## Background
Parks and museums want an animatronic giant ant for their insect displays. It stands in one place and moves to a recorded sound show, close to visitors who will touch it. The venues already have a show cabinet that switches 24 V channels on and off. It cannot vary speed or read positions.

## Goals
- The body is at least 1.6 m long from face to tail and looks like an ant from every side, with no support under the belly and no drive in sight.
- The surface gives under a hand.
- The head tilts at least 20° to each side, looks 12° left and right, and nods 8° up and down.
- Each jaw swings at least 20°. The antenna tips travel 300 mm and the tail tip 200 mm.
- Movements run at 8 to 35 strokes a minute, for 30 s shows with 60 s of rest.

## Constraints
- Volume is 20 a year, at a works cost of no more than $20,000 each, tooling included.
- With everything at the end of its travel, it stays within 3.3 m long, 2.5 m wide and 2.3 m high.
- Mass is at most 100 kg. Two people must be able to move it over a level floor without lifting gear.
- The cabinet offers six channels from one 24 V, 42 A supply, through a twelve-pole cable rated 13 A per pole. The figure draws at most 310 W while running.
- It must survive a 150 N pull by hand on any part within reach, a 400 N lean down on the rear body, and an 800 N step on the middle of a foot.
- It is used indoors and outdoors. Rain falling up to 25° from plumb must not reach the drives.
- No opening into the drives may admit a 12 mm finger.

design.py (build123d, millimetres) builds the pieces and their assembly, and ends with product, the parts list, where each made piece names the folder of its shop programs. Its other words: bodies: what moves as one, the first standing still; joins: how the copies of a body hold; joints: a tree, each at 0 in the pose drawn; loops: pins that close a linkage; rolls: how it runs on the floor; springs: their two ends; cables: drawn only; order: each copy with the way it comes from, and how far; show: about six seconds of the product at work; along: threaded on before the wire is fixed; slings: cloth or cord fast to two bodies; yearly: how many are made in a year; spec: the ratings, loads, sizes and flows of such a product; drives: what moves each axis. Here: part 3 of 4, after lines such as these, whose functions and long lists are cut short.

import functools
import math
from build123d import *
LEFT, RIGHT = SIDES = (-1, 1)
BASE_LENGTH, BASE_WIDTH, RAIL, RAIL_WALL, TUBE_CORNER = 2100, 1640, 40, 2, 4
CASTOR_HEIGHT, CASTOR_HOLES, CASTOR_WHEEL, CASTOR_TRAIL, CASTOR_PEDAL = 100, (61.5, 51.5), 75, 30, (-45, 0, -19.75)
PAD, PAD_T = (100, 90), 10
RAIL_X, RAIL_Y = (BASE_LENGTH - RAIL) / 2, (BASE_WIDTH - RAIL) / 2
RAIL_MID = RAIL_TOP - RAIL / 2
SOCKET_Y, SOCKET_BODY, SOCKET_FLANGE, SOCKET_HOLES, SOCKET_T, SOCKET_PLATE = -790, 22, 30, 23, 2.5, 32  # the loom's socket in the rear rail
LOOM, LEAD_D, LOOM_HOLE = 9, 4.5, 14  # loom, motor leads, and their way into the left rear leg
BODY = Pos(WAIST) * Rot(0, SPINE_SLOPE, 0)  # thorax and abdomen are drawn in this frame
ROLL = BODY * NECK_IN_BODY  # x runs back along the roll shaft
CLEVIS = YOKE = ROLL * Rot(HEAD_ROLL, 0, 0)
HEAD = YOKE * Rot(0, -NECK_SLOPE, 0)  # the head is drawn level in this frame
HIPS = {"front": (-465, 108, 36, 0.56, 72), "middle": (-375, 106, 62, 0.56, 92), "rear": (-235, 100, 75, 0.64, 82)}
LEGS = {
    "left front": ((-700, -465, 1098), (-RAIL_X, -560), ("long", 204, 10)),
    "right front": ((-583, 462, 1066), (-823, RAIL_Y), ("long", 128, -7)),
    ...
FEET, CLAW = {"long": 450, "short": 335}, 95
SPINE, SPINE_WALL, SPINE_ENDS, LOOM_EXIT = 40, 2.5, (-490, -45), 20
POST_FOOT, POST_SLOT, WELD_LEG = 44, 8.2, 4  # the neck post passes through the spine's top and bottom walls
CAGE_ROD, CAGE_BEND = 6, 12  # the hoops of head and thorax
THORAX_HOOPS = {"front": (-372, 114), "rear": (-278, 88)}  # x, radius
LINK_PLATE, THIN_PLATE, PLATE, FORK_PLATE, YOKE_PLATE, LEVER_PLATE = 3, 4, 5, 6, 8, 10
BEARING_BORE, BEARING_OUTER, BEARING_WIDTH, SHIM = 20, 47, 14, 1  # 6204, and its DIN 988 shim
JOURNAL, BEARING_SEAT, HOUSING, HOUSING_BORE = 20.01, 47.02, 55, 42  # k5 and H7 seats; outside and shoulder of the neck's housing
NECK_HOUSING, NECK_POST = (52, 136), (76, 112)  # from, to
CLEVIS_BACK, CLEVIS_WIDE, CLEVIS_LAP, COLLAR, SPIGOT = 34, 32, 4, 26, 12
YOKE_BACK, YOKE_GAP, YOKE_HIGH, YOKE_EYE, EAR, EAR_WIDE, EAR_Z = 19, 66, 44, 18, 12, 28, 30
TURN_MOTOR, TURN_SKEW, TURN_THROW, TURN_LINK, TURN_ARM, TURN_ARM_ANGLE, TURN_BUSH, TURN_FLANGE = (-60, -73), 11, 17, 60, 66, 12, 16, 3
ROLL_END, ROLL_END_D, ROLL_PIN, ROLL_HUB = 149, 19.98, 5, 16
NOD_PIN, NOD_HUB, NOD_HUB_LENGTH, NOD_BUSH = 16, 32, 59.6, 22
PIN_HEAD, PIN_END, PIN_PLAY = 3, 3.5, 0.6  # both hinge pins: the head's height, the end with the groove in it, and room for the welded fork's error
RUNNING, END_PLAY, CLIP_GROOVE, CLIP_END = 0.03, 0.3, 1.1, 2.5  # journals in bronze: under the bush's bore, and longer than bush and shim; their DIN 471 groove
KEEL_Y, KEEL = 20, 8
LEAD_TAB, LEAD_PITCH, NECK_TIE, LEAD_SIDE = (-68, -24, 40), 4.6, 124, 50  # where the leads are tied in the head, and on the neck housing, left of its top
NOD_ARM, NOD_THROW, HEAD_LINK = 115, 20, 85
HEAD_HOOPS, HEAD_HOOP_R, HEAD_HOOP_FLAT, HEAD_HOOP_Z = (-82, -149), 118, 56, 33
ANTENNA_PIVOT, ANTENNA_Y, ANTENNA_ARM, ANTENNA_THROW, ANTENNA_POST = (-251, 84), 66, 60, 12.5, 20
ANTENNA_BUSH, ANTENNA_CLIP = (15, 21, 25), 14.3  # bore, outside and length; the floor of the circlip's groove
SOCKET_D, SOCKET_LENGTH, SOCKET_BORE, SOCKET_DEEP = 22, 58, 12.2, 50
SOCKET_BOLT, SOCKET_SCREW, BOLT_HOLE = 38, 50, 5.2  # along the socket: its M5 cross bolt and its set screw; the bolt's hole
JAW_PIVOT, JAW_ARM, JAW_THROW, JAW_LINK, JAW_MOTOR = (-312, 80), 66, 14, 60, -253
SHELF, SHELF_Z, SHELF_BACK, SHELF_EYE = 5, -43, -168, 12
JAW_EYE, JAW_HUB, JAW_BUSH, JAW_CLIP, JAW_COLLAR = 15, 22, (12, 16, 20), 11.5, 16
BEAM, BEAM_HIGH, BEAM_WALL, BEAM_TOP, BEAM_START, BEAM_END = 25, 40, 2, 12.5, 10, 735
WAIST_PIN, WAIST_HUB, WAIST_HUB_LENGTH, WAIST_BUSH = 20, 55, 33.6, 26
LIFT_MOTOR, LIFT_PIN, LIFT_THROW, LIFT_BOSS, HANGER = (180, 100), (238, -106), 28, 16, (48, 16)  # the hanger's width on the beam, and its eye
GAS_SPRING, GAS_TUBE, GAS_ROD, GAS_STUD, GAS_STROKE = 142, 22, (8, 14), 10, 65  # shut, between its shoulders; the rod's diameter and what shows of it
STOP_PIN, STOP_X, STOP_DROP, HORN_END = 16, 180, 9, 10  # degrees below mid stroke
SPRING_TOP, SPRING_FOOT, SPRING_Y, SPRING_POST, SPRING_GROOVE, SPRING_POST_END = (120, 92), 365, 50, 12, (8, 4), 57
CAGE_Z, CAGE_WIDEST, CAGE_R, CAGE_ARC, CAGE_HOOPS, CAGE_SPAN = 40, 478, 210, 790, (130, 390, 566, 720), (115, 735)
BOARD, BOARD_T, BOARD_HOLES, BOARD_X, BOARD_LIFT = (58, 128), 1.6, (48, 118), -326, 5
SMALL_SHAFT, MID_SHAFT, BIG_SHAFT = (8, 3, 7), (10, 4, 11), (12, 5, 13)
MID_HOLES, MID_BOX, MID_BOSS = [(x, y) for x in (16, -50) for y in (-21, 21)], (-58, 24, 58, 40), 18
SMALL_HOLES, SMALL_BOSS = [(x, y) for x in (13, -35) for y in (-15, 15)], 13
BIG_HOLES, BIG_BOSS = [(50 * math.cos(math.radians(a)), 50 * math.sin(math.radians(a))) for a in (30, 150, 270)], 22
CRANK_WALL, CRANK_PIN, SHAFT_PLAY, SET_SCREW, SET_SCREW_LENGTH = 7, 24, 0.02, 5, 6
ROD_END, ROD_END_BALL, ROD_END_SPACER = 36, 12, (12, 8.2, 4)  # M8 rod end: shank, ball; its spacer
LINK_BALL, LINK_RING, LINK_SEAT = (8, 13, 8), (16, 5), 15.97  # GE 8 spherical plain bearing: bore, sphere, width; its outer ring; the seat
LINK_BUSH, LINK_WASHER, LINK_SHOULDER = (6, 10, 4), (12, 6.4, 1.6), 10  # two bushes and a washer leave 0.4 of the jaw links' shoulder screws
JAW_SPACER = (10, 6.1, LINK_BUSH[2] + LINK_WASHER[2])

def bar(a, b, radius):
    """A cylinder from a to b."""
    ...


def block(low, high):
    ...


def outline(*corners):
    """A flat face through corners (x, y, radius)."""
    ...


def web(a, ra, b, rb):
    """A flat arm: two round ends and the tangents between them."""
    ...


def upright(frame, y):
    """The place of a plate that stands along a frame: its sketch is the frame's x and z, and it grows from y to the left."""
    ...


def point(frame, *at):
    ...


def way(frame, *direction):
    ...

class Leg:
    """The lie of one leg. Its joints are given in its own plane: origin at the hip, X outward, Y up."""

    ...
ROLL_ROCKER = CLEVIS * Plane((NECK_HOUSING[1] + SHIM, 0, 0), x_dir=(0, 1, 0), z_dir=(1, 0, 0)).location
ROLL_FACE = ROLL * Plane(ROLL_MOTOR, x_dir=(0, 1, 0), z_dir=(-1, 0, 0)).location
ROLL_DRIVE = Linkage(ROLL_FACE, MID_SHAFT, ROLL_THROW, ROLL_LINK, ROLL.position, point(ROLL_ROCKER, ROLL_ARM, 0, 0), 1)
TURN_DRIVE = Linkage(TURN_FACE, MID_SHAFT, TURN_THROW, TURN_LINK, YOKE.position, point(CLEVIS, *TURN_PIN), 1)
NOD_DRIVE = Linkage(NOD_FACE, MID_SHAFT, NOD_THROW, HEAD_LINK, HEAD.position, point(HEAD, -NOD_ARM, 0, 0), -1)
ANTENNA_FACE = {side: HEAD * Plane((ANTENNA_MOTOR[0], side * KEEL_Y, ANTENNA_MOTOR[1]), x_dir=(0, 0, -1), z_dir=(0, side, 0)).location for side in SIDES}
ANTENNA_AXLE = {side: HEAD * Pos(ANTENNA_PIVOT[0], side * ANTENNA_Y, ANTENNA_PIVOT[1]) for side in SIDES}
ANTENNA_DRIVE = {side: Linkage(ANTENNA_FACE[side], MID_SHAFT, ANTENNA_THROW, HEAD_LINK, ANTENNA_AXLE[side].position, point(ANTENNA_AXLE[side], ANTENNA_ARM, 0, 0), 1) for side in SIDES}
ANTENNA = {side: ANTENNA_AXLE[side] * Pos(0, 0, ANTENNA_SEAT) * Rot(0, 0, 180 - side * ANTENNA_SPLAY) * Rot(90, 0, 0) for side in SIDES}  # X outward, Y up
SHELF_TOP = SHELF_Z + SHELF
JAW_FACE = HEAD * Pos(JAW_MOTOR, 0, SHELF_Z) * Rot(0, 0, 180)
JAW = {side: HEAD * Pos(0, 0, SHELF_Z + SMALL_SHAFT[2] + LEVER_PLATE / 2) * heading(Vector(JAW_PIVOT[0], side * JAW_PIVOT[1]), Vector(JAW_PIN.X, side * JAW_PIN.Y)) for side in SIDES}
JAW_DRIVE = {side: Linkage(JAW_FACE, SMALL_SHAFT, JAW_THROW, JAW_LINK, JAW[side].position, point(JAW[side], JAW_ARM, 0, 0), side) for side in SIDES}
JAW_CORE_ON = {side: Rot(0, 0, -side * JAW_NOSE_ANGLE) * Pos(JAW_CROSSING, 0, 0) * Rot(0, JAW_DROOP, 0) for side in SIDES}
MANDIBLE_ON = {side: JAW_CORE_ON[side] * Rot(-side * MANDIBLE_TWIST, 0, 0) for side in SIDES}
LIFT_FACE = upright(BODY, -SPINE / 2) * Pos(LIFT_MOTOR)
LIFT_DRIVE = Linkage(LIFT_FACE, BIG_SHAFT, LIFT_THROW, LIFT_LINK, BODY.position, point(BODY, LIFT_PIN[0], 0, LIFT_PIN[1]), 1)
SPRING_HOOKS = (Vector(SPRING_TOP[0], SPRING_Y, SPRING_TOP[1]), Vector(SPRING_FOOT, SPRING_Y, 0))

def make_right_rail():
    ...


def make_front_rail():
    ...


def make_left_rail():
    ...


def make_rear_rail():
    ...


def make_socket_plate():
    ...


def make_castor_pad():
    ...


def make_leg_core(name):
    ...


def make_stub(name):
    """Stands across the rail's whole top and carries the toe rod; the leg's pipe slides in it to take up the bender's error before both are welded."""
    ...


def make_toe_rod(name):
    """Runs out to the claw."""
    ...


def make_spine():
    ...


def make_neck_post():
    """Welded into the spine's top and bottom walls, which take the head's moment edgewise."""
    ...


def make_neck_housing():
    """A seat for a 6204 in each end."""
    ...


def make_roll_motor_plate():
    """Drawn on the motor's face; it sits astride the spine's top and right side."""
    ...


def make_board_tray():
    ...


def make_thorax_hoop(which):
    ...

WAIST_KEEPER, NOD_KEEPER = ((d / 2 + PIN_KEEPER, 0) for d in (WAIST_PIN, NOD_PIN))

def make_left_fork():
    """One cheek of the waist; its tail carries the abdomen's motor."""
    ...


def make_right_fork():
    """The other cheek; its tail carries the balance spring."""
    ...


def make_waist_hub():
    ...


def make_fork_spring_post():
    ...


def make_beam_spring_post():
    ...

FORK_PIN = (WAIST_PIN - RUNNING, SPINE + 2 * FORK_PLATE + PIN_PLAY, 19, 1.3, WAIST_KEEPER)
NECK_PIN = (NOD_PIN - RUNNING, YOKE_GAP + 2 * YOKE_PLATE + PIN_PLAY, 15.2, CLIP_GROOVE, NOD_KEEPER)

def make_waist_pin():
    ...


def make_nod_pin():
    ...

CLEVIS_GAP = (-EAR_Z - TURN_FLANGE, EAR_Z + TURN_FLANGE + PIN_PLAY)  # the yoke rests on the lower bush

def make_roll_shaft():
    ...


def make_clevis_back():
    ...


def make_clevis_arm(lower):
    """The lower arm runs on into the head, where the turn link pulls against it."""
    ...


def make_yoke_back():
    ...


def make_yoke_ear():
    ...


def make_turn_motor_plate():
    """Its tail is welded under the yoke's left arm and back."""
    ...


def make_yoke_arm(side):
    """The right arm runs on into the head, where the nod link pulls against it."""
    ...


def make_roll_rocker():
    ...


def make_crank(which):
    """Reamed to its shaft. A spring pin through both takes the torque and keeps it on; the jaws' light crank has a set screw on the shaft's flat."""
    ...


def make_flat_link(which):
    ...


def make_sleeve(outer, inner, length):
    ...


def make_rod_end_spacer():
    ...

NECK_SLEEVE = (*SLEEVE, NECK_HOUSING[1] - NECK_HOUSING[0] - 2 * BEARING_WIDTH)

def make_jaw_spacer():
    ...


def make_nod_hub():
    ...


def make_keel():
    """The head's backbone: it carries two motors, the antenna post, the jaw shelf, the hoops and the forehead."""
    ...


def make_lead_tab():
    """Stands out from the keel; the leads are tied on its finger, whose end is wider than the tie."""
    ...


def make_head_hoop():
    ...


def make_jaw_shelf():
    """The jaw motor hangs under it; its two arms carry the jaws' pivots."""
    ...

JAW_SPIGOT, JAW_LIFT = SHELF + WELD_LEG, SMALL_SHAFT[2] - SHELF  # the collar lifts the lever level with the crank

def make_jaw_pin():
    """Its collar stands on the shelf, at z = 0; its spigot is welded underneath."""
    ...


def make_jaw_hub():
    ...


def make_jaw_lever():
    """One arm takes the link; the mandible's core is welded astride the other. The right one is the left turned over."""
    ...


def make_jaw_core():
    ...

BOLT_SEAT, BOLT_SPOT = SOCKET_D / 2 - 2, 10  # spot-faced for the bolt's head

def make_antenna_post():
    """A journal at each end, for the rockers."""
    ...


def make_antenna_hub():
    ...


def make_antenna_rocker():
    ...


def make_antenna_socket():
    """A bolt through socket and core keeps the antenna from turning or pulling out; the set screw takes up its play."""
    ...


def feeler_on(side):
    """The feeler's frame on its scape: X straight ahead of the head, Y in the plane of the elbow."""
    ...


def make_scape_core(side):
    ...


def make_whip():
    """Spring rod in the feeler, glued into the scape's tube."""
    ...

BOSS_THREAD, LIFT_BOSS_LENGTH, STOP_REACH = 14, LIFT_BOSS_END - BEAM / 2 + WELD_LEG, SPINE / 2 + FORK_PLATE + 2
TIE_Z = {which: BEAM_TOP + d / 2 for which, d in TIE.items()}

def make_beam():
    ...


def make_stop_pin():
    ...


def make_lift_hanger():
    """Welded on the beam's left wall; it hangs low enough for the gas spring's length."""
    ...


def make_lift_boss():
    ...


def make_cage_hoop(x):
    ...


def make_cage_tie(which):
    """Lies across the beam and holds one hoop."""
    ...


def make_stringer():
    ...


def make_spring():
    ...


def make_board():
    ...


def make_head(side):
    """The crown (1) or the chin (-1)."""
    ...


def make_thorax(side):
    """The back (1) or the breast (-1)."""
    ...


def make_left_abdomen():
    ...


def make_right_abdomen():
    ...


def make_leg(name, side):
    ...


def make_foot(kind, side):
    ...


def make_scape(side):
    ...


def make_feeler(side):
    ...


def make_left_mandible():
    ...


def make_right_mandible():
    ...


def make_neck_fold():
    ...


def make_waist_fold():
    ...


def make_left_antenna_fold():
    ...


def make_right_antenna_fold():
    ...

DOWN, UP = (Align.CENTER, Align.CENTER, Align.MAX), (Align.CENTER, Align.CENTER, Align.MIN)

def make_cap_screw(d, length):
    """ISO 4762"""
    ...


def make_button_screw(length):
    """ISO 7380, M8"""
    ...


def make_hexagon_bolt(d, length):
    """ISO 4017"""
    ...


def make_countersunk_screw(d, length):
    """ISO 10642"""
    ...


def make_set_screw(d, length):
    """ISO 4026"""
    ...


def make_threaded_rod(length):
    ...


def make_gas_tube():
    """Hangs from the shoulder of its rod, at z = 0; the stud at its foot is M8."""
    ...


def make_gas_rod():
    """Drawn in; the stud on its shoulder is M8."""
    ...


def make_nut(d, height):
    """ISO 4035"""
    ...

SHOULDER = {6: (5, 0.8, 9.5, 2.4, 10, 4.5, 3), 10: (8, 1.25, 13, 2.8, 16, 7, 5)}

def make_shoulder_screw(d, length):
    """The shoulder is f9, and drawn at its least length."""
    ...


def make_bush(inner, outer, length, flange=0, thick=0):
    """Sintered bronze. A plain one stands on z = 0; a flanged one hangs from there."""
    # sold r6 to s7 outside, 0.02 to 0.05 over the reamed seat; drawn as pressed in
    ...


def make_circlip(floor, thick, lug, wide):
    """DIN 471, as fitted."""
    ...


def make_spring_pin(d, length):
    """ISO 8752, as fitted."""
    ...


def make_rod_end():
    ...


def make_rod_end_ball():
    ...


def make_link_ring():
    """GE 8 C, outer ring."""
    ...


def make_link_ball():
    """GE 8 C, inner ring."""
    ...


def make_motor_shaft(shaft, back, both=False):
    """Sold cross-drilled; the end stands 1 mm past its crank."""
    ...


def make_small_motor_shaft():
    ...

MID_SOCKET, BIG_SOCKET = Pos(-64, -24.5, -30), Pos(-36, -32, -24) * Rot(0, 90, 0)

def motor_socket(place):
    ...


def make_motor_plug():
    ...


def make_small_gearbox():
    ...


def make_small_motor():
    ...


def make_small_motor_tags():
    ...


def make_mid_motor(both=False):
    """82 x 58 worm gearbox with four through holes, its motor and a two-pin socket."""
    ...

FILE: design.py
def make_big_motor():
    """Wiper type: wheel housing with three M6 ears, worm tube, motor and a two-pin socket."""
    with BuildPart() as motor:
        Cylinder(42, 38, align=DOWN)
        fillet(motor.edges().group_by(Axis.Z)[0], 8)
        for ear in BIG_HOLES:
            extrude(web((0, 0), 16, ear, 9), amount=-14)
        Cylinder(BIG_BOSS / 2, 5, align=UP)
        add(bar((0, 31, -24), (60, 31, -24), 16))
        add(bar((56, 31, -32), (160, 31, -32), 30))
        add(bar((160, 31, -32), (165, 31, -32), 10))
        motor_socket(BIG_SOCKET)
        Hole(BIG_SHAFT[0] / 2 + 0.05)
        with Locations(*BIG_HOLES):
            Cylinder(6 / 2, 12, align=DOWN, mode=Mode.SUBTRACT)  # M6
    return motor.part


CASTOR_AXLE = (-CASTOR_TRAIL, 0, CASTOR_WHEEL / 2 - CASTOR_HEIGHT)
CASTOR_SHEET, CASTOR_RACE, CASTOR_HUB = 2.5, 9, 32


def make_castor_plate():
    floor = 2 * CASTOR_SHEET + CASTOR_RACE + 0.2
    with BuildPart() as plate:
        with BuildSketch():
            RectangleRounded(77, 67, 6)
            with GridLocations(*CASTOR_HOLES, 2, 2):
                Circle(8.2 / 2, mode=Mode.SUBTRACT)
        extrude(amount=-CASTOR_SHEET)
        with Locations((0, 0, -CASTOR_SHEET)):
            Cone(23, 18, 4.3, align=DOWN)  # upper ball race
        Cylinder(5, floor, align=DOWN)  # king pin, riveted under the fork
        with Locations((0, 0, -floor)):
            Cone(4.8, 7.4, 2.4, align=DOWN)
    return plate.part


def make_castor_fork(braked):
    top = -CASTOR_SHEET - CASTOR_RACE
    with BuildPart() as fork:
        with BuildSketch(Plane.YZ):  # bent sheet: a crown and two legs
            with Locations((0, top - CASTOR_HEIGHT)):
                RectangleRounded(CASTOR_HUB + 2 * CASTOR_SHEET, 2 * CASTOR_HEIGHT, 6)
                RectangleRounded(CASTOR_HUB, 2 * (CASTOR_HEIGHT - CASTOR_SHEET), 3.5, mode=Mode.SUBTRACT)
        extrude(amount=CASTOR_WHEEL, both=True)
        with BuildSketch(Plane.XZ):  # outline from the side
            with Locations((CASTOR_AXLE[0], CASTOR_AXLE[2])):
                Circle(10.4)
            with Locations((0, top - CASTOR_RACE / 2)):
                Rectangle(50, CASTOR_RACE)
            if braked:
                with Locations((CASTOR_PEDAL[0], CASTOR_PEDAL[2])):
                    Circle(5)
            make_hull()
        extrude(amount=CASTOR_WHEEL, both=True, mode=Mode.INTERSECT)
        if braked:
            add(block((-100, -CASTOR_HUB / 2, top - 7.5), (-25, CASTOR_HUB / 2, 0)), mode=Mode.SUBTRACT)  # the crown is open above the pedal
        with Locations((0, 0, top)):
            Cone(25, 23, 4.5, align=UP)  # lower ball race
            Cylinder(5.1, 20, mode=Mode.SUBTRACT)
        with Locations(Location(CASTOR_AXLE, (90, 0, 0))):
            Cylinder(4, CASTOR_HUB + 17.8)
        for side in SIDES:  # the axle's head and nut
            with BuildSketch(Plane(Vector(CASTOR_AXLE) + (0, side * (CASTOR_HUB / 2 + CASTOR_SHEET), 0), (1, 0, 0), (0, side, 0))):
                RegularPolygon(6.4, 6, major_radius=False)
            extrude(amount=5.2)
        if braked:
            with Locations(Location(CASTOR_PEDAL, (90, 0, 0))):
                Cylinder(2.5, CASTOR_HUB + 7)
    return fork.part


def make_castor_wheel():
    with BuildPart() as wheel:
        with Locations(Location(CASTOR_AXLE, (90, 0, 0))):
            Cylinder(CASTOR_WHEEL / 2, 30)
            fillet(wheel.edges().filter_by(GeomType.CIRCLE), 4)
            with Locations((0, 0, -12.5), (0, 0, 12.5)):
                Cylinder(25, 15, mode=Mode.SUBTRACT)
            Cylinder(9.2, CASTOR_HUB - 0.4)
            Cylinder(4.1, CASTOR_HUB, mode=Mode.SUBTRACT)
    return wheel.part


def make_castor_pedal():
    x, _, z = CASTOR_PEDAL
    with BuildPart() as pedal:
        with BuildSketch(Plane.XZ):
            add(web((x, z), 4, (x - 13.5, z - 2), 1.4))
            add(web((x - 13, z - 2), 1.3, (x - 45, z - 7.5), 1.3))
            with Locations((x, z)):
                Circle(2.6, mode=Mode.SUBTRACT)
        extrude(amount=CASTOR_HUB / 2 - 0.4, both=True)
    return pedal.part


SOCKET_OUT, SOCKET_IN, PLUG_LENGTH, PLUG_RING = 14, 14, 52, 26


def make_loom_socket():
    with BuildPart() as socket:
        with BuildSketch():
            RectangleRounded(SOCKET_FLANGE, SOCKET_FLANGE, 3)
            with GridLocations(SOCKET_HOLES, SOCKET_HOLES, 2, 2):
                Circle(3.2 / 2, mode=Mode.SUBTRACT)
        extrude(amount=SOCKET_T)
        Cylinder(SOCKET_BODY / 2, SOCKET_OUT, align=UP)
        Cylinder(SOCKET_BODY / 2, SOCKET_IN, align=DOWN)
    return socket.part


def make_loom_plug():
    """Its coupling ring screws onto the socket."""
    with BuildPart() as plug:
        with BuildSketch(Plane.XZ):
            Polygon((SOCKET_BODY / 2, -8), (PLUG_RING / 2, -8), (PLUG_RING / 2, 8), (11, 10), (11, 32), (7, PLUG_LENGTH), (0, PLUG_LENGTH), (0, 0), (SOCKET_BODY / 2, 0), align=None)
        revolve(axis=Axis.Z)
    return plug.part


def make_grommet(hole, inner):
    """For a wall of up to 2.5 mm; the flange lies on z = 0."""
    with BuildPart() as grommet:
        Cylinder(hole / 2 + 2, 2, align=UP)
        Cylinder(hole / 2, SPINE_WALL, align=DOWN)
        with Locations((0, 0, -SPINE_WALL)):
            Cone(hole / 2 - 0.5, hole / 2 + 0.8, 2, align=DOWN)
        Hole(inner / 2)
    return grommet.part


def make_cable_tie(bundle, lock):
    """3.6 wide, closed round an outline, its tail cut off; lock is where its head lies."""
    with BuildPart() as tie:
        with BuildSketch():
            offset(bundle, 1.2)
            with Locations(lock):
                Rectangle(4, 6)
            add(bundle, mode=Mode.SUBTRACT)
        extrude(amount=1.8, both=True)
    return tie.part


NECK_LEADS = (HOUSING + LEAD_D) / 2


def make_neck_tie():
    return make_cable_tie(web((0, 0), HOUSING / 2, (0, NECK_LEADS + LEAD_D / 2 - 24), 24.4), (-HOUSING / 2 - 2, 0))


def make_head_tie():
    half, top = 1.5 * LEAD_PITCH, THIN_PLATE + LEAD_D
    return make_cable_tie(outline((-half, 0, 0), (half, 0, 0), (half, top, 2), (-half, top, 2)), (-half - 2, top / 2))

# ================================================================ Places
OVER = Rot(180, 0, 0)
RIGHTWARD, LEFTWARD, BACKWARD = Rot(-90, 0, 0), Rot(90, 0, 0), Rot(0, 90, 0)  # where a piece's Z points
ACROSS = Plane.YZ.location  # a hoop's plane

CORNERS = [(x * (BASE_LENGTH - PAD[0]) / 2, y * (BASE_WIDTH - PAD[1]) / 2, CASTOR_HEIGHT) for x in (-1, 1) for y in SIDES]
CASTORS = [Pos(corner) for corner in CORNERS]  # the rear two are braked
SOCKET = Pos(BASE_LENGTH / 2 + THIN_PLATE, SOCKET_Y, RAIL_MID) * BACKWARD
LOOSE_PLUG = Pos(1400, -940, PLUG_RING / 2) * Rot(0, 0, 150) * BACKWARD  # waits on the floor for the control box
LEG = {name: Leg(name) for name in LEGS}
FOOTED = {kind: [leg for leg in LEG.values() if leg.foot == kind] for kind in FEET}
TRAY = BODY * Pos(BOARD_X, 0, SPINE / 2)
ON_BOARD = [TRAY * Pos(x * BOARD_HOLES[0] / 2, y * BOARD_HOLES[1] / 2, THIN_PLATE) for x in (-1, 1) for y in SIDES]
BEARINGS = [ROLL * Pos(x, 0, 0) * BACKWARD for x in (NECK_HOUSING[0], NECK_HOUSING[1] - BEARING_WIDTH)]
NOD_PIN_AT, WAIST_PIN_AT = YOKE * Pos(0, -YOKE_GAP / 2 - YOKE_PLATE, 0) * RIGHTWARD, BODY * Pos(0, -SPINE / 2 - FORK_PLATE, 0) * RIGHTWARD
ROCKER = {side: upright(ANTENNA_AXLE[side], LEVER_PLATE / 2) for side in SIDES}
LEVER = {side: JAW[side] * (OVER if side == RIGHT else Location()) * Pos(0, 0, -LEVER_PLATE / 2) for side in SIDES}
FEELER = {side: ANTENNA[side] * feeler_on(side) for side in SIDES}
NECK_DRIVES, FLAT_DRIVES = [ROLL_DRIVE, NOD_DRIVE, TURN_DRIVE], [ROLL_DRIVE, TURN_DRIVE]
MID_DRIVES = [*NECK_DRIVES, ANTENNA_DRIVE[RIGHT]]
MOTOR_PLUGS = dict(zip(("roll", "nod", "turn", "antenna", "lift"), [*(drive.face * MID_SOCKET for drive in MID_DRIVES), LIFT_FACE * BIG_SOCKET]))
SMALL_GROMMETS = [Pos(LEG["left rear"].stand) * Pos(0, 0, -RAIL_WALL) * OVER, BODY * Pos(HIPS["rear"][0], SPINE_WALL - SPINE / 2, 0) * RIGHTWARD]
LEAD_TAB_AT = HEAD * Pos(LEAD_TAB) * Rot(0, -90, 0)  # its finger points down

# The shoulders of the antennae's and the jaws' journals, with Z along them.
ANTENNA_JOURNAL = {side: ANTENNA_AXLE[side] * Rot(-90 * side, 0, 0) * Pos(0, 0, -ANTENNA_BUSH[2] / 2) for side in SIDES}
JAW_JOURNAL = {side: HEAD * Pos(JAW_PIVOT[0], side * JAW_PIVOT[1], SHELF_TOP + JAW_LIFT) for side in SIDES}

# The four rod-end links: nod, left and right antenna, abdomen. Each end is bolted on over a spacer; the antennae's rockers lie outside theirs.
ROD_LINKS = [NOD_DRIVE, ANTENNA_DRIVE[LEFT], ANTENNA_DRIVE[RIGHT], LIFT_DRIVE]
BALL_OUT = ROD_END_SPACER[2] + ROD_END_BALL / 2
ROD_PINS = [pin for k, drive in enumerate(ROD_LINKS) for pin in (drive.link, drive.far * Pos(0, 0, 2 * BALL_OUT) * OVER if k in (1, 2) else drive.far)]
ROD_ENDS = [end * Pos(0, 0, BALL_OUT) * Plane(origin=(0, 0, 0), x_dir=(0, 1, 0), z_dir=(turn, 0, 0)).location for drive in ROD_LINKS for end, turn in ((drive.link, -1), (drive.far, 1))]
HEAD_ROD, GAS_SPRING_AT = 40, ROD_ENDS[6] * Pos(0, 0, -ROD_END)

# The roll and turn links are bolted on over the same spacers. The jaw links' bushes stand 1 mm proud underneath; the left link lies under the right.
NECK_PINS = [pin for drive in FLAT_DRIVES for pin in (drive.link, drive.far)]
LINK_OUT = ROD_END_SPACER[2] + LINK_BALL[2] / 2
LINK_PLAY = (LINK_SHOULDER - 2 * LINK_BUSH[2] - LINK_WASHER[2]) / 2  # over each link
JAW_LAYER = {LEFT: 0, RIGHT: JAW_SPACER[2] + LINK_PLAY}
PINNED = [ROLL_DRIVE, TURN_DRIVE, *ROD_LINKS[:3]]  # the cranks on 10 mm shafts


if __name__ == "__main__":
    pad, castor_plate, castor_wheel, castor_pedal = make_castor_pad(), make_castor_plate(), make_castor_wheel(), make_castor_pedal()
    castor_fork, brake_fork, castor_bolt = make_castor_fork(False), make_castor_fork(True), make_hexagon_bolt(8, 12)
    inner_ring, outer_ring, waist_bush = make_sleeve(28.6, BEARING_BORE, BEARING_WIDTH), make_sleeve(BEARING_OUTER, 29.2, BEARING_WIDTH), make_bush(WAIST_PIN, WAIST_BUSH, 15, 32, 3)
    neck_motor, neck_motor_shaft, motor_plug = make_mid_motor(), make_motor_shaft(MID_SHAFT, 38), make_motor_plug()
    motor_bolt, ear_bolt, shelf_screw, crank_pin = make_cap_screw(5, 45), make_cap_screw(6, 16), make_countersunk_screw(4, 10), make_spring_pin(MID_SHAFT[1], CRANK_PIN)
    rod_end, rod_end_ball, rod_end_spacer, rod_end_bolt, jam_nut, head_rod = make_rod_end(), make_rod_end_ball(), make_rod_end_spacer(), make_cap_screw(8, 25), make_nut(8, 4), make_threaded_rod(HEAD_ROD)
    link_ring, link_ball, neck_link_screw, nod_bush = make_link_ring(), make_link_ball(), make_button_screw(20), make_bush(NOD_PIN, NOD_BUSH, 16, 28, 3)
    yoke_ear, turn_bush, pivot_screw = make_yoke_ear(), make_bush(10, TURN_BUSH, 10, 22, TURN_FLANGE), make_shoulder_screw(10, 16)
    head_hoop, antenna_crank, antenna_rocker, antenna_socket = make_head_hoop(), make_crank("antenna"), make_antenna_rocker(), make_antenna_socket()
    antenna_hub, antenna_bush, antenna_shim, antenna_circlip = make_antenna_hub(), make_bush(*ANTENNA_BUSH), make_sleeve(21, 15.05, SHIM), make_circlip(ANTENNA_CLIP, 1, 3.6, 2.2)
    antenna_bolt, antenna_set_screw, whip = make_cap_screw(5, 20), make_set_screw(SET_SCREW, 5), make_whip()
    jaw_lever, jaw_core, jaw_link, jaw_spacer = make_jaw_lever(), make_jaw_core(), make_flat_link("jaw"), make_jaw_spacer()
    jaw_pin, jaw_hub, jaw_bush, jaw_shim, jaw_circlip = make_jaw_pin(), make_jaw_hub(), make_bush(*JAW_BUSH), make_sleeve(18, 12.05, SHIM), make_circlip(JAW_CLIP, 1, 3.3, 1.8)
    link_bush, link_screw = make_bush(*LINK_BUSH), make_shoulder_screw(LINK_BUSH[0], LINK_SHOULDER)
    middle_hoop, middle_tie, stringer = make_cage_hoop(CAGE_HOOPS[1]), make_cage_tie("middle"), make_stringer()
    board_spacer, board_screw, socket_screw, plug = make_sleeve(6, 3.2, BOARD_LIFT), make_cap_screw(3, 10), make_cap_screw(3, 6), make_loom_plug()
    keeper_screw, small_grommet = make_cap_screw(4, 8), make_grommet(LOOM_HOLE, 11)
    long_a, long_b, short_a, short_b = (make_foot(kind, side) for kind in FEET for side in (1, -1))
    scape_a, scape_b, feeler_a, feeler_b = make_scape(1), make_scape(-1), make_feeler(1), make_feeler(-1)

    assembly = Compound(children=[
        Pos(0, -RAIL_Y, RAIL_MID) * make_left_rail(),  # Left rail-1
        Pos(0, RAIL_Y, RAIL_MID) * Rot(0, 0, 180) * make_right_rail(),  # Right rail-1
        Pos(-RAIL_X, 0, RAIL_MID) * Rot(0, 0, -90) * make_front_rail(),  # Front rail-1
        Pos(RAIL_X, 0, RAIL_MID) * Rot(0, 0, 90) * make_rear_rail(),  # Rear rail-1
        *[place * pad for place in CASTORS],  # Castor pad
        *[place * castor_plate for place in CASTORS[:2]],  # Castor plate
        *[place * castor_fork for place in CASTORS[:2]],  # Castor fork
        *[place * castor_wheel for place in CASTORS[:2]],  # Castor wheel
        *[place * castor_plate for place in CASTORS[2:]],  # Brake castor plate
        *[place * brake_fork for place in CASTORS[2:]],  # Brake castor fork
        *[place * castor_wheel for place in CASTORS[2:]],  # Brake castor wheel
        *[place * castor_pedal for place in CASTORS[2:]],  # Brake castor pedal
        *[place * Pos(0, 0, -CASTOR_SHEET) * hole * OVER * castor_bolt for place in CASTORS for hole in GridLocations(*CASTOR_HOLES, 2, 2)],  # Castor bolt
        SOCKET * Pos(0, 0, -THIN_PLATE) * make_socket_plate(),  # Socket plate-1
        SOCKET * make_loom_socket(),  # Loom socket-1
        *[SOCKET * Pos(0, 0, SOCKET_T) * hole * socket_screw for hole in GridLocations(SOCKET_HOLES, SOCKET_HOLES, 2, 2)],  # Socket screw
        *[place * plug for place in (SOCKET * Pos(0, 0, SOCKET_OUT), LOOSE_PLUG)],  # Loom plug

        LEG["left front"].stub_place * make_stub("left front"),  # Left front stub-1
        LEG["right front"].stub_place * make_stub("right front"),  # Right front stub-1
        LEG["left middle"].stub_place * make_stub("left middle"),  # Left middle stub-1
        LEG["right middle"].stub_place * make_stub("right middle"),  # Right middle stub-1
        LEG["left rear"].stub_place * make_stub("left rear"),  # Left rear stub-1
        LEG["right rear"].stub_place * make_stub("right rear"),  # Right rear stub-1
        LEG["left front"].place * make_leg_core("left front"),  # Left front core-1
        LEG["right front"].place * make_leg_core("right front"),  # Right front core-1
        LEG["left middle"].place * make_leg_core("left middle"),  # Left middle core-1
        LEG["right middle"].place * make_leg_core("right middle"),  # Right middle core-1
        LEG["left rear"].place * make_leg_core("left rear"),  # Left rear core-1
        LEG["right rear"].place * make_leg_core("right rear"),  # Right rear core-1
        LEG["left front"].toe_place * make_toe_rod("left front"),  # Left front toe rod-1
        LEG["right front"].toe_place * make_toe_rod("right front"),  # Right front toe rod-1
        LEG["left middle"].toe_place * make_toe_rod("left middle"),  # Left middle toe rod-1
        LEG["right middle"].toe_place * make_toe_rod("right middle"),  # Right middle toe rod-1
        LEG["left rear"].toe_place * make_toe_rod("left rear"),  # Left rear toe rod-1
        LEG["right rear"].toe_place * make_toe_rod("right rear"),  # Right rear toe rod-1

        BODY * make_spine(),  # Spine-1
        upright(BODY, YOKE_PLATE / 2) * make_neck_post(),  # Neck post-1
        BEARINGS[0] * make_neck_housing(),  # Neck housing-1
        ROLL_FACE * make_roll_motor_plate(),  # Roll motor plate-1
        TRAY * make_board_tray(),  # Board tray-1
        BODY * Pos(THORAX_HOOPS["front"][0], 0, (SPINE + CAGE_ROD) / 2) * ACROSS * make_thorax_hoop("front"),  # Front thorax hoop-1
        BODY * Pos(THORAX_HOOPS["rear"][0], 0, (SPINE + CAGE_ROD) / 2) * ACROSS * make_thorax_hoop("rear"),  # Rear thorax hoop-1
        upright(BODY, -SPINE / 2) * make_left_fork(),  # Left fork-1
        upright(BODY, SPINE / 2 + FORK_PLATE) * make_right_fork(),  # Right fork-1
        BODY * Pos(SPRING_TOP[0], SPINE / 2, SPRING_TOP[1]) * RIGHTWARD * make_fork_spring_post(),  # Fork spring post-1
        BODY * Pos(HIPS["rear"][0], 0, SPINE / 2) * make_grommet(LOOM_EXIT, 15),  # Grommet-1
        *[place * small_grommet for place in SMALL_GROMMETS],  # Small grommet
        ROLL * Rot(LEAD_SIDE, 0, 0) * Pos(NECK_TIE, 0, 0) * ACROSS * make_neck_tie(),  # Neck cable tie-1
        TRAY * Pos(0, 0, THIN_PLATE + BOARD_LIFT) * make_board(),  # Board-1
        *[place * board_spacer for place in ON_BOARD],  # Board spacer
        *[place * Pos(0, 0, BOARD_LIFT + BOARD_T) * board_screw for place in ON_BOARD],  # Board screw
        *[place * inner_ring for place in BEARINGS],  # Bearing inner ring
        *[place * outer_ring for place in BEARINGS],  # Bearing outer ring
        BEARINGS[1] * Pos(0, 0, BEARING_WIDTH) * make_sleeve(28, BEARING_BORE + 0.06, SHIM),  # Shim-1
        BEARINGS[0] * Pos(0, 0, BEARING_WIDTH) * make_sleeve(*NECK_SLEEVE),  # Neck sleeve-1

        *[drive.face * neck_motor for drive in NECK_DRIVES],  # Neck motor
        *[drive.shaft * neck_motor_shaft for drive in NECK_DRIVES],  # Neck motor shaft
        ANTENNA_FACE[RIGHT] * make_mid_motor(True),  # Antenna motor-1
        ANTENNA_DRIVE[RIGHT].shaft * make_motor_shaft(MID_SHAFT, MID_BOX[3], True),  # Antenna motor shaft-1
        *[drive.face * Pos(*hole, -MID_BOX[3]) * OVER * motor_bolt for drive in MID_DRIVES for hole in MID_HOLES],  # Motor bolt
        JAW_FACE * make_small_gearbox(),  # Jaw gearbox-1
        JAW_FACE * make_small_motor(),  # Jaw motor-1
        JAW_FACE * make_small_motor_tags(),  # Jaw motor tags-1
        JAW_DRIVE[LEFT].shaft * make_small_motor_shaft(),  # Jaw motor shaft-1
        *[JAW_FACE * Pos(*hole, SHELF) * shelf_screw for hole in SMALL_HOLES],  # Jaw motor screw
        LIFT_FACE * make_big_motor(),  # Lift motor-1
        LIFT_DRIVE.shaft * make_motor_shaft(BIG_SHAFT, 36),  # Lift motor shaft-1
        *[LIFT_FACE * Pos(*hole, FORK_PLATE) * ear_bolt for hole in BIG_HOLES],  # Lift motor bolt
        *[place * motor_plug for place in MOTOR_PLUGS.values()],  # Motor plug
        ROLL_DRIVE.crank * make_crank("roll"),  # Roll crank-1
        TURN_DRIVE.crank * make_crank("turn"),  # Turn crank-1
        NOD_DRIVE.crank * make_crank("nod"),  # Nod crank-1
        *[ANTENNA_DRIVE[side].crank * antenna_crank for side in SIDES],  # Antenna crank
        JAW_DRIVE[LEFT].crank * make_crank("jaw"),  # Jaw crank-1
        LIFT_DRIVE.crank * make_crank("lift"),  # Lift crank-1
        *[drive.cross * Pos(0, 0, CRANK_PIN / 2) * crank_pin for drive in PINNED],  # Crank pin
        LIFT_DRIVE.cross * Pos(0, 0, CRANK_PIN / 2) * make_spring_pin(BIG_SHAFT[1], CRANK_PIN),  # Lift crank pin-1
        JAW_DRIVE[LEFT].cross * Pos(0, 0, SMALL_SHAFT[1] + SET_SCREW_LENGTH) * make_set_screw(SET_SCREW, SET_SCREW_LENGTH),  # Set screw-1
        *[place * rod_end for place in ROD_ENDS],  # Rod end
        *[place * Pos(0, 0, BALL_OUT) * LEFTWARD * rod_end_ball for place in ROD_PINS],  # Rod end ball
        *[place * rod_end_spacer for place in ROD_PINS + NECK_PINS],  # Rod end spacer
        *[place * Pos(0, 0, BALL_OUT + ROD_END_BALL / 2) * rod_end_bolt for place in ROD_PINS],  # Rod end bolt
        *[place * Pos(0, 0, -ROD_END - 4) * jam_nut for place in ROD_ENDS[:6]],  # Jam nut
        *[place * Pos(0, 0, (HEAD_ROD - HEAD_LINK) / 2) * head_rod for place in ROD_ENDS[:6:2]],  # Head link rod
        GAS_SPRING_AT * make_gas_tube(),  # Gas spring tube-1
        GAS_SPRING_AT * make_gas_rod(),  # Gas spring rod-1

        CLEVIS * Pos(CLEVIS_BACK, 0, 0) * ACROSS * make_roll_shaft(),  # Roll shaft-1
        CLEVIS * Pos(CLEVIS_BACK, 0, 0) * ACROSS * make_clevis_back(),  # Clevis back-1
        CLEVIS * Pos(0, 0, CLEVIS_GAP[1]) * make_clevis_arm(False),  # Upper clevis arm-1
        CLEVIS * Pos(0, 0, CLEVIS_GAP[0] - LEVER_PLATE) * make_clevis_arm(True),  # Lower clevis arm-1
        *[CLEVIS * place * turn_bush for place in (Pos(0, 0, CLEVIS_GAP[1]) * OVER, Pos(0, 0, CLEVIS_GAP[0]))],  # Turn bush
        YOKE * Pos(YOKE_BACK, 0, 0) * ACROSS * make_yoke_back(),  # Yoke back-1
        *[YOKE * turn * Pos(0, 0, EAR_Z - EAR) * yoke_ear for turn in (Location(), OVER)],  # Yoke ear
        *[YOKE * turn * Pos(0, 0, EAR_Z) * pivot_screw for turn in (Location(), OVER)],  # Turn pivot screw
        YOKE * Pos(0, 0, -YOKE_HIGH / 2 - YOKE_PLATE) * make_turn_motor_plate(),  # Turn motor plate-1
        upright(YOKE, -YOKE_GAP / 2) * make_yoke_arm(LEFT),  # Left yoke arm-1
        upright(YOKE, YOKE_GAP / 2 + YOKE_PLATE) * make_yoke_arm(RIGHT),  # Right yoke arm-1
        ROLL_ROCKER * make_roll_rocker(),  # Roll rocker-1
        ROLL_ROCKER * Pos(0, 14, LEVER_PLATE / 2) * RIGHTWARD * make_spring_pin(ROLL_PIN, 28),  # Roll pin-1
        ROLL_DRIVE.link * Pos(0, 0, LINK_OUT - PLATE / 2) * make_flat_link("roll"),  # Roll link-1
        TURN_DRIVE.link * Pos(0, 0, LINK_OUT - PLATE / 2) * make_flat_link("turn"),  # Turn link-1
        *[place * Pos(0, 0, LINK_OUT) * link_ring for place in NECK_PINS],  # Neck link ring
        *[place * Pos(0, 0, LINK_OUT) * link_ball for place in NECK_PINS],  # Neck link ball
        *[place * Pos(0, 0, LINK_OUT + LINK_BALL[2] / 2) * neck_link_screw for place in NECK_PINS],  # Neck link screw
        NOD_PIN_AT * make_nod_pin(),  # Nod pin-1
        YOKE * Pos(0, YOKE_GAP / 2 + YOKE_PLATE + PIN_PLAY, 0) * RIGHTWARD * make_circlip(NECK_PIN[2], 1, 3.7, 2.2),  # Nod circlip-1

        upright(HEAD, NOD_HUB_LENGTH / 2) * make_nod_hub(),  # Nod hub-1
        *[HEAD * Rot(-90 * side, 0, 0) * Pos(0, 0, NOD_HUB_LENGTH / 2) * nod_bush for side in SIDES],  # Nod bush
        upright(HEAD, KEEL_Y + KEEL) * make_keel(),  # Keel-1
        LEAD_TAB_AT * make_lead_tab(),  # Lead tab-1
        LEAD_TAB_AT * ACROSS * make_head_tie(),  # Head cable tie-1
        *[HEAD * Pos(x, 0, HEAD_HOOP_Z) * ACROSS * head_hoop for x in HEAD_HOOPS],  # Head hoop
        HEAD * Pos(0, 0, SHELF_Z) * make_jaw_shelf(),  # Jaw shelf-1
        upright(HEAD, 0) * Pos(ANTENNA_PIVOT) * make_antenna_post(),  # Antenna post-1

        *[ROCKER[side] * antenna_rocker for side in SIDES],  # Antenna rocker
        *[ANTENNA_JOURNAL[side] * antenna_hub for side in SIDES],  # Antenna hub
        *[ANTENNA_JOURNAL[side] * antenna_bush for side in SIDES],  # Antenna bush
        *[ANTENNA_JOURNAL[side] * Pos(0, 0, ANTENNA_BUSH[2] + END_PLAY) * antenna_shim for side in SIDES],  # Antenna shim
        *[ANTENNA_JOURNAL[side] * Pos(0, 0, ANTENNA_BUSH[2] + END_PLAY + SHIM) * antenna_circlip for side in SIDES],  # Antenna circlip
        *[ANTENNA[side] * RIGHTWARD * antenna_socket for side in SIDES],  # Antenna socket
        ANTENNA[LEFT] * make_scape_core(LEFT),  # Left scape core-1
        ANTENNA[RIGHT] * make_scape_core(RIGHT),  # Right scape core-1
        *[FEELER[side] * whip for side in SIDES],  # Whip
        *[ANTENNA[side] * Pos(BOLT_SEAT, SOCKET_BOLT, 0) * BACKWARD * antenna_bolt for side in SIDES],  # Antenna bolt
        *[ANTENNA[side] * Pos(SOCKET_D / 2, SOCKET_SCREW, 0) * BACKWARD * antenna_set_screw for side in SIDES],  # Antenna set screw

        *[LEVER[side] * jaw_lever for side in SIDES],  # Jaw lever
        *[JAW[side] * JAW_CORE_ON[side] * jaw_core for side in SIDES],  # Jaw core
        *[JAW_JOURNAL[side] * Pos(0, 0, -JAW_LIFT) * jaw_pin for side in SIDES],  # Jaw pin
        *[JAW_JOURNAL[side] * jaw_hub for side in SIDES],  # Jaw hub
        *[JAW_JOURNAL[side] * jaw_bush for side in SIDES],  # Jaw bush
        *[JAW_JOURNAL[side] * Pos(0, 0, JAW_BUSH[2] + END_PLAY) * jaw_shim for side in SIDES],  # Jaw shim
        *[JAW_JOURNAL[side] * Pos(0, 0, JAW_BUSH[2] + END_PLAY + SHIM) * jaw_circlip for side in SIDES],  # Jaw circlip
        *[JAW_DRIVE[side].link * Pos(0, 0, JAW_LAYER[side] + 1) * jaw_link for side in SIDES],  # Jaw link
        *[end * Pos(0, 0, JAW_LAYER[side]) * link_bush for side in SIDES for end in (JAW_DRIVE[side].link, JAW_DRIVE[side].far)],  # Jaw link bush
        *[JAW_DRIVE[side].far * Pos(0, 0, (LINK_BUSH[2] + LINK_PLAY) * (side == LEFT)) * jaw_spacer for side in SIDES],  # Jaw spacer
        JAW_DRIVE[LEFT].link * Pos(0, 0, LINK_BUSH[2] + LINK_PLAY) * make_sleeve(*LINK_WASHER),  # Jaw link washer-1
        *[place * link_screw for place in (JAW_DRIVE[LEFT].far, JAW_DRIVE[RIGHT].far, JAW_DRIVE[LEFT].link)],  # Jaw link screw

        upright(BODY, WAIST_HUB_LENGTH / 2) * make_waist_hub(),  # Waist hub-1
        *[BODY * Rot(-90 * side, 0, 0) * Pos(0, 0, WAIST_HUB_LENGTH / 2) * waist_bush for side in SIDES],  # Waist bush
        WAIST_PIN_AT * make_waist_pin(),  # Waist pin-1
        *[pin * Pos(*at, -PIN_HEAD) * OVER * keeper_screw for pin, at in ((NOD_PIN_AT, NOD_KEEPER), (WAIST_PIN_AT, WAIST_KEEPER))],  # Keeper screw
        BODY * Pos(0, SPINE / 2 + FORK_PLATE + PIN_PLAY, 0) * RIGHTWARD * make_circlip(FORK_PIN[2], 1.2, 4, 2.6),  # Waist circlip-1
        BODY * make_beam(),  # Beam-1
        upright(BODY, STOP_REACH) * Pos(STOP_X, 0, 0) * make_stop_pin(),  # Stop pin-1
        upright(BODY, -BEAM / 2) * make_lift_hanger(),  # Lift hanger-1
        upright(BODY, WELD_LEG - BEAM / 2) * Pos(LIFT_PIN) * make_lift_boss(),  # Lift boss-1
        BODY * Pos(SPRING_FOOT, -BEAM / 2, 0) * RIGHTWARD * make_beam_spring_post(),  # Beam spring post-1
        BODY * Plane(SPRING_HOOKS[0], z_dir=SPRING_HOOKS[1] - SPRING_HOOKS[0]).location * Pos(0, 0, SPRING_POST / 2) * make_spring(),  # Balance spring-1
        BODY * Pos(CAGE_HOOPS[0], 0, CAGE_Z) * ACROSS * make_cage_hoop(CAGE_HOOPS[0]),  # Front cage hoop-1
        *[BODY * Pos(x, 0, CAGE_Z) * ACROSS * middle_hoop for x in CAGE_HOOPS[1:3]],  # Middle cage hoop
        BODY * Pos(CAGE_HOOPS[3], 0, CAGE_Z) * ACROSS * make_cage_hoop(CAGE_HOOPS[3]),  # Rear cage hoop-1
        BODY * Pos(CAGE_HOOPS[0], 0, TIE_Z["front"]) * LEFTWARD * make_cage_tie("front"),  # Front cage tie-1
        *[BODY * Pos(x, 0, TIE_Z["middle"]) * LEFTWARD * middle_tie for x in CAGE_HOOPS[1:3]],  # Middle cage tie
        BODY * Pos(CAGE_HOOPS[3], 0, TIE_Z["rear"]) * LEFTWARD * make_cage_tie("rear"),  # Rear cage tie-1
        *[BODY * Pos(0, 0, CAGE_Z) * Rot(45 + 90 * k, 0, 0) * stringer for k in range(4)],  # Stringer

        HEAD * make_head(1),  # Head crown-1
        HEAD * make_head(-1),  # Head chin-1
        JAW[LEFT] * MANDIBLE_ON[LEFT] * make_left_mandible(),  # Left mandible-1
        JAW[RIGHT] * MANDIBLE_ON[RIGHT] * make_right_mandible(),  # Right mandible-1
        *[ANTENNA[side] * scape_a for side in SIDES],  # Scape skin A
        *[ANTENNA[side] * scape_b for side in SIDES],  # Scape skin B
        *[FEELER[side] * feeler_a for side in SIDES],  # Feeler skin A
        *[FEELER[side] * feeler_b for side in SIDES],  # Feeler skin B
        ANTENNA_AXLE[LEFT] * make_left_antenna_fold(),  # Left antenna fold-1
        ANTENNA_AXLE[RIGHT] * make_right_antenna_fold(),  # Right antenna fold-1
        YOKE * make_neck_fold(),  # Neck fold-1
        BODY * make_waist_fold(),  # Waist fold-1
        BODY * make_thorax(1),  # Thorax back-1
        BODY * make_thorax(-1),  # Thorax breast-1
        upright(BODY, 0) * make_left_abdomen(),  # Left abdomen-1
        upright(BODY, 0) * make_right_abdomen(),  # Right abdomen-1
        LEG["left front"].place * make_leg("left front", 1),  # Left front skin A-1
        LEG["left front"].place * make_leg("left front", -1),  # Left front skin B-1
        LEG["right front"].place * make_leg("right front", 1),  # Right front skin A-1
        LEG["right front"].place * make_leg("right front", -1),  # Right front skin B-1
        LEG["left middle"].place * make_leg("left middle", 1),  # Left middle skin A-1
        LEG["left middle"].place * make_leg("left middle", -1),  # Left middle skin B-1
        LEG["right middle"].place * make_leg("right middle", 1),  # Right middle skin A-1
        LEG["right middle"].place * make_leg("right middle", -1),  # Right middle skin B-1
        LEG["left rear"].place * make_leg("left rear", 1),  # Left rear skin A-1
        LEG["left rear"].place * make_leg("left rear", -1),  # Left rear skin B-1
        LEG["right rear"].place * make_leg("right rear", 1),  # Right rear skin A-1
        LEG["right rear"].place * make_leg("right rear", -1),  # Right rear skin B-1
        *[leg.foot_place * long_a for leg in FOOTED["long"]],  # Long foot skin A
        *[leg.foot_place * long_b for leg in FOOTED["long"]],  # Long foot skin B
        *[leg.foot_place * short_a for leg in FOOTED["short"]],  # Short foot skin A
        *[leg.foot_place * short_b for leg in FOOTED["short"]],  # Short foot skin B
    ])


# ================================================================ Product
def n(name, *numbers):
    """Names of copies."""
    return [f"{name}-{k}" for k in numbers or (1,)]


def ones(*names):
    return [f"{name}-1" for name in names]


def xyz(v):
    return [round(c, 4) for c in v]


def made(material, finish, *names, **more):
    return {name: {"folder": name.lower().replace(" ", "_"), "material": material, "finish": finish, **more} for name in names}


def tapped(d, *holes):
    """Threads, each from one point to another."""
    return [{"male": False, "d": d, "pitch": {3: 0.5, 4: 0.7, 5: 0.8, 6: 1, 8: 1.25, 22: 1}[d], "from": list(a), "to": list(b)} for a, b in holes]


def stud(tip, shoulder):
    return [{"male": True, "d": 8, "pitch": 1.25, "from": [0, 0, shoulder], "to": [0, 0, tip]}]


def unit(bought, material, finish, grams, **more):
    return {"bought": bought, "material": material, "finish": finish, "grams": grams, **more}


def shoulder_screw(d, length, grams):
    thread, pitch, long, neck = SHOULDER[d][:4]
    return unit(f"shoulder screw {d} x {length}, M{thread}, ISO 7379, 12.9", "alloy steel 12.9", "blackened steel", grams,
                threads=[{"male": True, "d": thread, "pitch": pitch, "from": [0, 0, -neck], "to": [0, 0, -long]}])


def bush(name, grams):
    return unit(name, "sintered bronze SINT-A50, oil-soaked", "bronze, brass-coloured", grams)


def hinge(name, on, moves, place, axis=(0, 0, 1), **more):
    return {"name": name, "type": "hinge", "on": on, "moves": moves, "at": xyz(place.position), "axis": xyz(way(place, *axis)), **more}


def swing(drive, turn=1):
    """A rocker's range is what its crank gives it."""
    return sorted(turn * math.trunc(end * 100) / 100 for end in drive.swing)


def put(copies, frame=Location(), direction=(0, 0, 1), travel=60):
    return {"put": [copies] if isinstance(copies, str) else copies, "from": xyz(way(frame, *direction).normalized()), "travel": travel}


def put_by(copies, frame, *moves):
    return {"put": [copies] if isinstance(copies, str) else copies, "path": [xyz(way(frame, *move)) for move in moves]}


def run(body, frame, *spots):
    """Points of a cable, each with its direction."""
    return [[body, xyz(point(frame, *at)), xyz(way(frame, *to).normalized())] for at, to in spots]


def rod_pin(k):
    return n("Rod end ball", k) + n("Rod end spacer", k) + n("Rod end bolt", k)


def neck_pin(k):
    return n("Neck link ball", k) + n("Rod end spacer", len(ROD_PINS) + k) + n("Neck link screw", k)


def rod_link(k):
    return n("Rod end", 2 * k - 1, 2 * k) + (n("Jam nut", 2 * k - 1, 2 * k) + n("Head link rod", k) if k < 4 else ones("Gas spring tube", "Gas spring rod"))


def build_rod_link(k, name):
    """Two rod ends, set to length on a threaded rod with two jam nuts, or screwed home on the gas spring."""
    ends = (2 * k - 1, 2 * k)
    middle = [{"put": n("Head link rod", k)}, *[put(n("Jam nut", e), ROD_ENDS[e - 1], travel=30) for e in ends]] if k < 4 else [{"put": rod_link(k)[2:]}]
    return {"group": name, "steps": [*middle, *[put(n("Rod end", e) + n("Rod end ball", e), ROD_ENDS[e - 1], travel=30) for e in ends]]}


def fit_crank(crank, pin, drive, side=1):
    return [put(crank, drive.crank, travel=20), put(pin, drive.cross, (0, 0, side), CRANK_PIN + 2)]

def fit_neck_link(k, name):
    ends = (2 * k - 1, 2 * k)
    place = NECK_PINS[2 * k - 1]
    return [{"group": name, "steps": [{"put": ones(name.capitalize())}, *[put(n("Neck link ring", e) + n("Neck link ball", e), place, travel=12) for e in ends]]},
            put(n("Rod end spacer", *(len(ROD_PINS) + e for e in ends)), place, travel=20), put(f"@{name}", place, travel=20), put(n("Neck link screw", *ends), place, travel=24)]


def fit_rod_link(k, name):
    ends = (2 * k - 1, 2 * k)
    place = ROD_PINS[2 * k - 2]
    link = put(f"@{name}", place) if k < 4 else put_by(f"@{name}", BODY, (0, -20, 0), (0, 0, 360))  # the lift's comes down through the cage
    return [build_rod_link(k, name), put(n("Rod end spacer", *ends), place, travel=20), link, put(n("Rod end bolt", *ends), place, travel=30)]


STEEL, STRONG, BLACK, BARE = "mild steel S235", "structural steel S355", "black paint", "zinc steel"
HEAD_SKIN, BODY_SKIN, LEG_SKIN = "#17100d plastic", "#20130d plastic", "#2c1a10 plastic"
LEG_NAMES = {name.capitalize(): leg for name, leg in LEG.items()}
FOOT_OF = {name: (f"{leg.foot.capitalize()} foot skin", FOOTED[leg.foot].index(leg) + 1) for name, leg in LEG_NAMES.items()}
RAIL_OF = {name: f"{'Front' if leg.stand.X == -RAIL_X else 'Rear' if leg.stand.X == RAIL_X else name.split()[0]} rail-1" for name, leg in LEG_NAMES.items()}
CASTOR_OF = [("Castor", 1), ("Castor", 2), ("Brake castor", 1), ("Brake castor", 2)]
BOTH = [(1, "left", LEFT), (2, "right", RIGHT)]
HEAD_BOLTS = n("Motor bolt", 5, 6, 7, 8, 13, 14, 15, 16)
HOOPS, TIES = ["Front cage hoop-1", *n("Middle cage hoop", 1, 2), "Rear cage hoop-1"], ["Front cage tie-1", *n("Middle cage tie", 1, 2), "Rear cage tie-1"]
PLAIN_CASTOR, BRAKE_CASTOR = "swivel castor, top plate 77 x 67, 75 x 30 polyurethane, height 100, 125 kg", "swivel castor with brake, 75 x 30 polyurethane, plate 77 x 67, height 100, 125 kg"
NECK_MOTOR_NAME = "worm gear motor 24 V 40 W 12 rpm, 10 N m, thermal switch, 82 x 58, shaft 10 mm with 4 mm cross hole"
ANTENNA_MOTOR_NAME = "worm gear motor 24 V 25 W 18 rpm, 5 N m, thermal switch, 82 x 58, two shaft ends 10 mm with 4 mm cross holes"
JAW_MOTOR_NAME = "worm gear motor 24 V 30 rpm, 1.8 N m, peak 5 N m, steel worm and bronze wheel, 58 x 40, shaft 8 mm"
LIFT_MOTOR_NAME = "wiper-type worm gear motor 24 V 60 W 10 rpm, 20 N m, thermal switch, shaft 12 mm with 5 mm cross hole"
GAS_SPRING_NAME = f"gas traction spring 8/22, stroke {GAS_STROKE}, 400 N, M8 studs"
ROD_END_NAME = "female rod end M8, right-hand, bore 8, 10 kN"
LINK_BEARING_NAME = "spherical plain bearing GE 8 C, 8 x 16 x 8, PTFE-lined, ISO 12240-1, 5.5 kN"

PIECES = {
    **made(STEEL, BLACK, "Left rail", "Right rail", "Front rail", "Rear rail", "Castor pad", "Socket plate", *[f"{name} core" for name in LEG_NAMES],
           "Spine", "Neck housing", "Roll motor plate", "Board tray", "Front thorax hoop", "Rear thorax hoop", "Fork spring post", "Roll shaft", "Nod hub", "Lead tab", "Head hoop",
           "Antenna hub", "Antenna socket", "Jaw hub", "Waist hub", "Beam", "Lift boss", "Beam spring post"),
    **made(STRONG, BLACK, *[f"{name} {part}" for name in LEG_NAMES for part in ("stub", "toe rod")], "Neck post", "Left fork", "Right fork", "Clevis back", "Upper clevis arm", "Lower clevis arm",
           "Yoke back", "Yoke ear", "Left yoke arm", "Right yoke arm", "Turn motor plate", "Keel", "Jaw shelf", "Jaw pin", "Jaw lever", "Jaw core", "Antenna post", "Antenna rocker",
           "Lift hanger", "Stop pin", "Front cage hoop", "Middle cage hoop", "Rear cage hoop", "Stringer", "Front cage tie", "Middle cage tie", "Rear cage tie"),
    **made(STEEL, BARE, "Roll rocker", "Roll link", "Turn link", "Jaw link", "Roll crank", "Turn crank", "Nod crank", "Antenna crank", "Jaw crank", "Lift crank", "Rod end spacer", "Jaw spacer", "Neck sleeve"),
    **made("steel C45", "blackened steel", "Waist pin", "Nod pin"),
    **made("alloy steel 42CrMo4", BLACK, "Left scape core", "Right scape core"),
    **made("spring steel", BARE, "Balance spring", "Whip"),
    **made("FR4", "green", "Board"),
    **made("foam", HEAD_SKIN, "Head crown", "Head chin", "Left mandible", "Right mandible", "Scape skin A", "Scape skin B", "Feeler skin A", "Feeler skin B"),
    **made("rubber CR", HEAD_SKIN, "Left antenna fold", "Right antenna fold"),
    **made("rubber CR", BODY_SKIN, "Neck fold", "Waist fold"),
    **made("foam", BODY_SKIN, "Thorax back", "Thorax breast", "Left abdomen", "Right abdomen"),
    **made("foam", LEG_SKIN, *[f"{name} skin {half}" for name in (*LEG_NAMES, "Long foot", "Short foot") for half in "AB"]),
    "Castor plate": unit(PLAIN_CASTOR, "zinc steel", "black lacquer", 153),
    "Castor fork": unit(PLAIN_CASTOR, "zinc steel", "black lacquer", 194),
    "Castor wheel": unit(PLAIN_CASTOR, "rubber", "black rubber", 106),
    "Brake castor plate": unit(BRAKE_CASTOR, "zinc steel", "black lacquer", 153),
    "Brake castor fork": unit(BRAKE_CASTOR, "zinc steel", "black lacquer", 232),
    "Brake castor wheel": unit(BRAKE_CASTOR, "rubber", "black rubber", 106),
    "Brake castor pedal": unit(BRAKE_CASTOR, "zinc steel", "black lacquer", 39),
    "Loom socket": unit("circular socket, 12 pins, 13 A, keyed, square flange 30 x 30, IP67", "zinc alloy", "black plastic", 33,
                        threads=[{"male": True, "d": SOCKET_BODY, "pitch": 1, "from": [0, 0, SOCKET_OUT], "to": [0, 0, SOCKET_T + 1]}]),
    "Loom plug": unit("circular cable plug, 12 pins, 13 A, keyed, screw-locked, with cord grip, IP67", "zinc alloy", "black plastic", 50, threads=tapped(SOCKET_BODY, ((0, 0, -8), (0, 0, 0)))),
    "Grommet": unit("rubber grommet for a 20 mm hole, 20 x 15, 2.5 mm panel", "rubber", "black rubber", 2),
    "Small grommet": unit("rubber grommet for a 14 mm hole, 14 x 11, 2.5 mm panel", "rubber", "black rubber", 1),
    "Neck cable tie": unit("cable tie, 3.6 wide, 250 long, black nylon", "pa6", "black plastic", 1),
    "Head cable tie": unit("cable tie, 3.6 wide, 100 long, black nylon", "pa6", "black plastic", 0.4),
    "Board spacer": unit("round spacer M3 x 5, bore 3.2, outside 6, nylon", "pa6", "natural white nylon", 0.115),
    "Neck motor": unit(NECK_MOTOR_NAME, "zinc alloy", "black lacquer", 900),
    "Neck motor shaft": unit(NECK_MOTOR_NAME, "steel", "steel", 35),
    "Antenna motor": unit(ANTENNA_MOTOR_NAME, "zinc alloy", "black lacquer", 850),
    "Antenna motor shaft": unit(ANTENNA_MOTOR_NAME, "steel", "steel", 48),
    "Jaw gearbox": unit(JAW_MOTOR_NAME, "zinc alloy", "zinc alloy", 230, threads=tapped(4, *[((*h, 0), (*h, -6)) for h in SMALL_HOLES])),
    "Jaw motor": unit(JAW_MOTOR_NAME, "nickel steel", "nickel", 160),
    "Jaw motor tags": unit(JAW_MOTOR_NAME, "brass", "brass", 0.22),
    "Jaw motor shaft": unit(JAW_MOTOR_NAME, "steel", "steel", 18.7),
    "Lift motor": unit(LIFT_MOTOR_NAME, "zinc alloy", "black lacquer", 1700, threads=tapped(6, *[((*h, 0), (*h, -12)) for h in BIG_HOLES])),
    "Lift motor shaft": unit(LIFT_MOTOR_NAME, "steel", "steel", 50),
    "Motor plug": unit("two-pin cable plug, keyed and latched, 3.96 pitch, 10 A", "pa6", "natural white nylon", 1.6),
    "Rod end": unit(ROD_END_NAME, "zinc steel", "zinc steel", 32.7, threads=tapped(8, ((0, 0, -ROD_END), (0, 0, 16 - ROD_END)))),
    "Gas spring tube": unit(GAS_SPRING_NAME, "steel", "black lacquer", 170, threads=stud(-GAS_SPRING - GAS_STUD, -GAS_SPRING)),
    "Gas spring rod": unit(GAS_SPRING_NAME, "steel", "chrome", 46, threads=stud(GAS_STUD, 0)),
    "Rod end ball": unit(ROD_END_NAME, "bearing steel", "chrome", 10.3),
    "Neck link ring": unit(LINK_BEARING_NAME, "bearing steel", "steel", 3),
    "Neck link ball": unit(LINK_BEARING_NAME, "bearing steel", "chrome", 4.1),
    "Jaw link screw": shoulder_screw(6, LINK_SHOULDER, 5.9),
    "Turn pivot screw": shoulder_screw(10, 16, 24.1),
    "Turn bush": bush("flanged sintered bush 10 x 16 x 10, flange 22 x 3", 11.6),
    "Jaw link bush": bush("sintered bronze bush 6 x 10 x 4, ISO 2795", 1.32),
    "Jaw bush": bush("sintered bronze bush 12 x 16 x 20", 11.6),
    "Antenna bush": bush("sintered bronze bush 15 x 21 x 25", 28),
    "Waist bush": bush("flanged sintered bush 20 x 26 x 15, flange 32 x 3", 26.9),
    "Nod bush": bush("flanged sintered bush 16 x 22 x 16, flange 28 x 3", 23.58),
    "Shim": unit("shim ring 20 x 28 x 1, steel, DIN 988", "steel strip, cold rolled", "steel", 2.368),  # a pack of thinner rings, made up to suit the welded parts
    "Antenna shim": unit("shim ring 15 x 21 x 1, steel, DIN 988", "steel strip, cold rolled", "steel", 1.33),
    "Jaw shim": unit("shim ring 12 x 18 x 1, steel, DIN 988", "steel strip, cold rolled", "steel", 1.11),
    "Antenna circlip": unit("shaft circlip DIN 471 15 x 1, groove 14.3 x 1.1", "spring steel", "blackened spring steel", 0.7),
    "Jaw circlip": unit("shaft circlip DIN 471 12 x 1, groove 11.5 x 1.1", "spring steel", "blackened spring steel", 0.5),
    "Waist circlip": unit("shaft circlip DIN 471 20 x 1.2, groove 19 x 1.3", "spring steel", "blackened spring steel", 1.308),
    "Nod circlip": unit("shaft circlip DIN 471 16 x 1, groove 15.2 x 1.1", "spring steel", "blackened spring steel", 0.756),
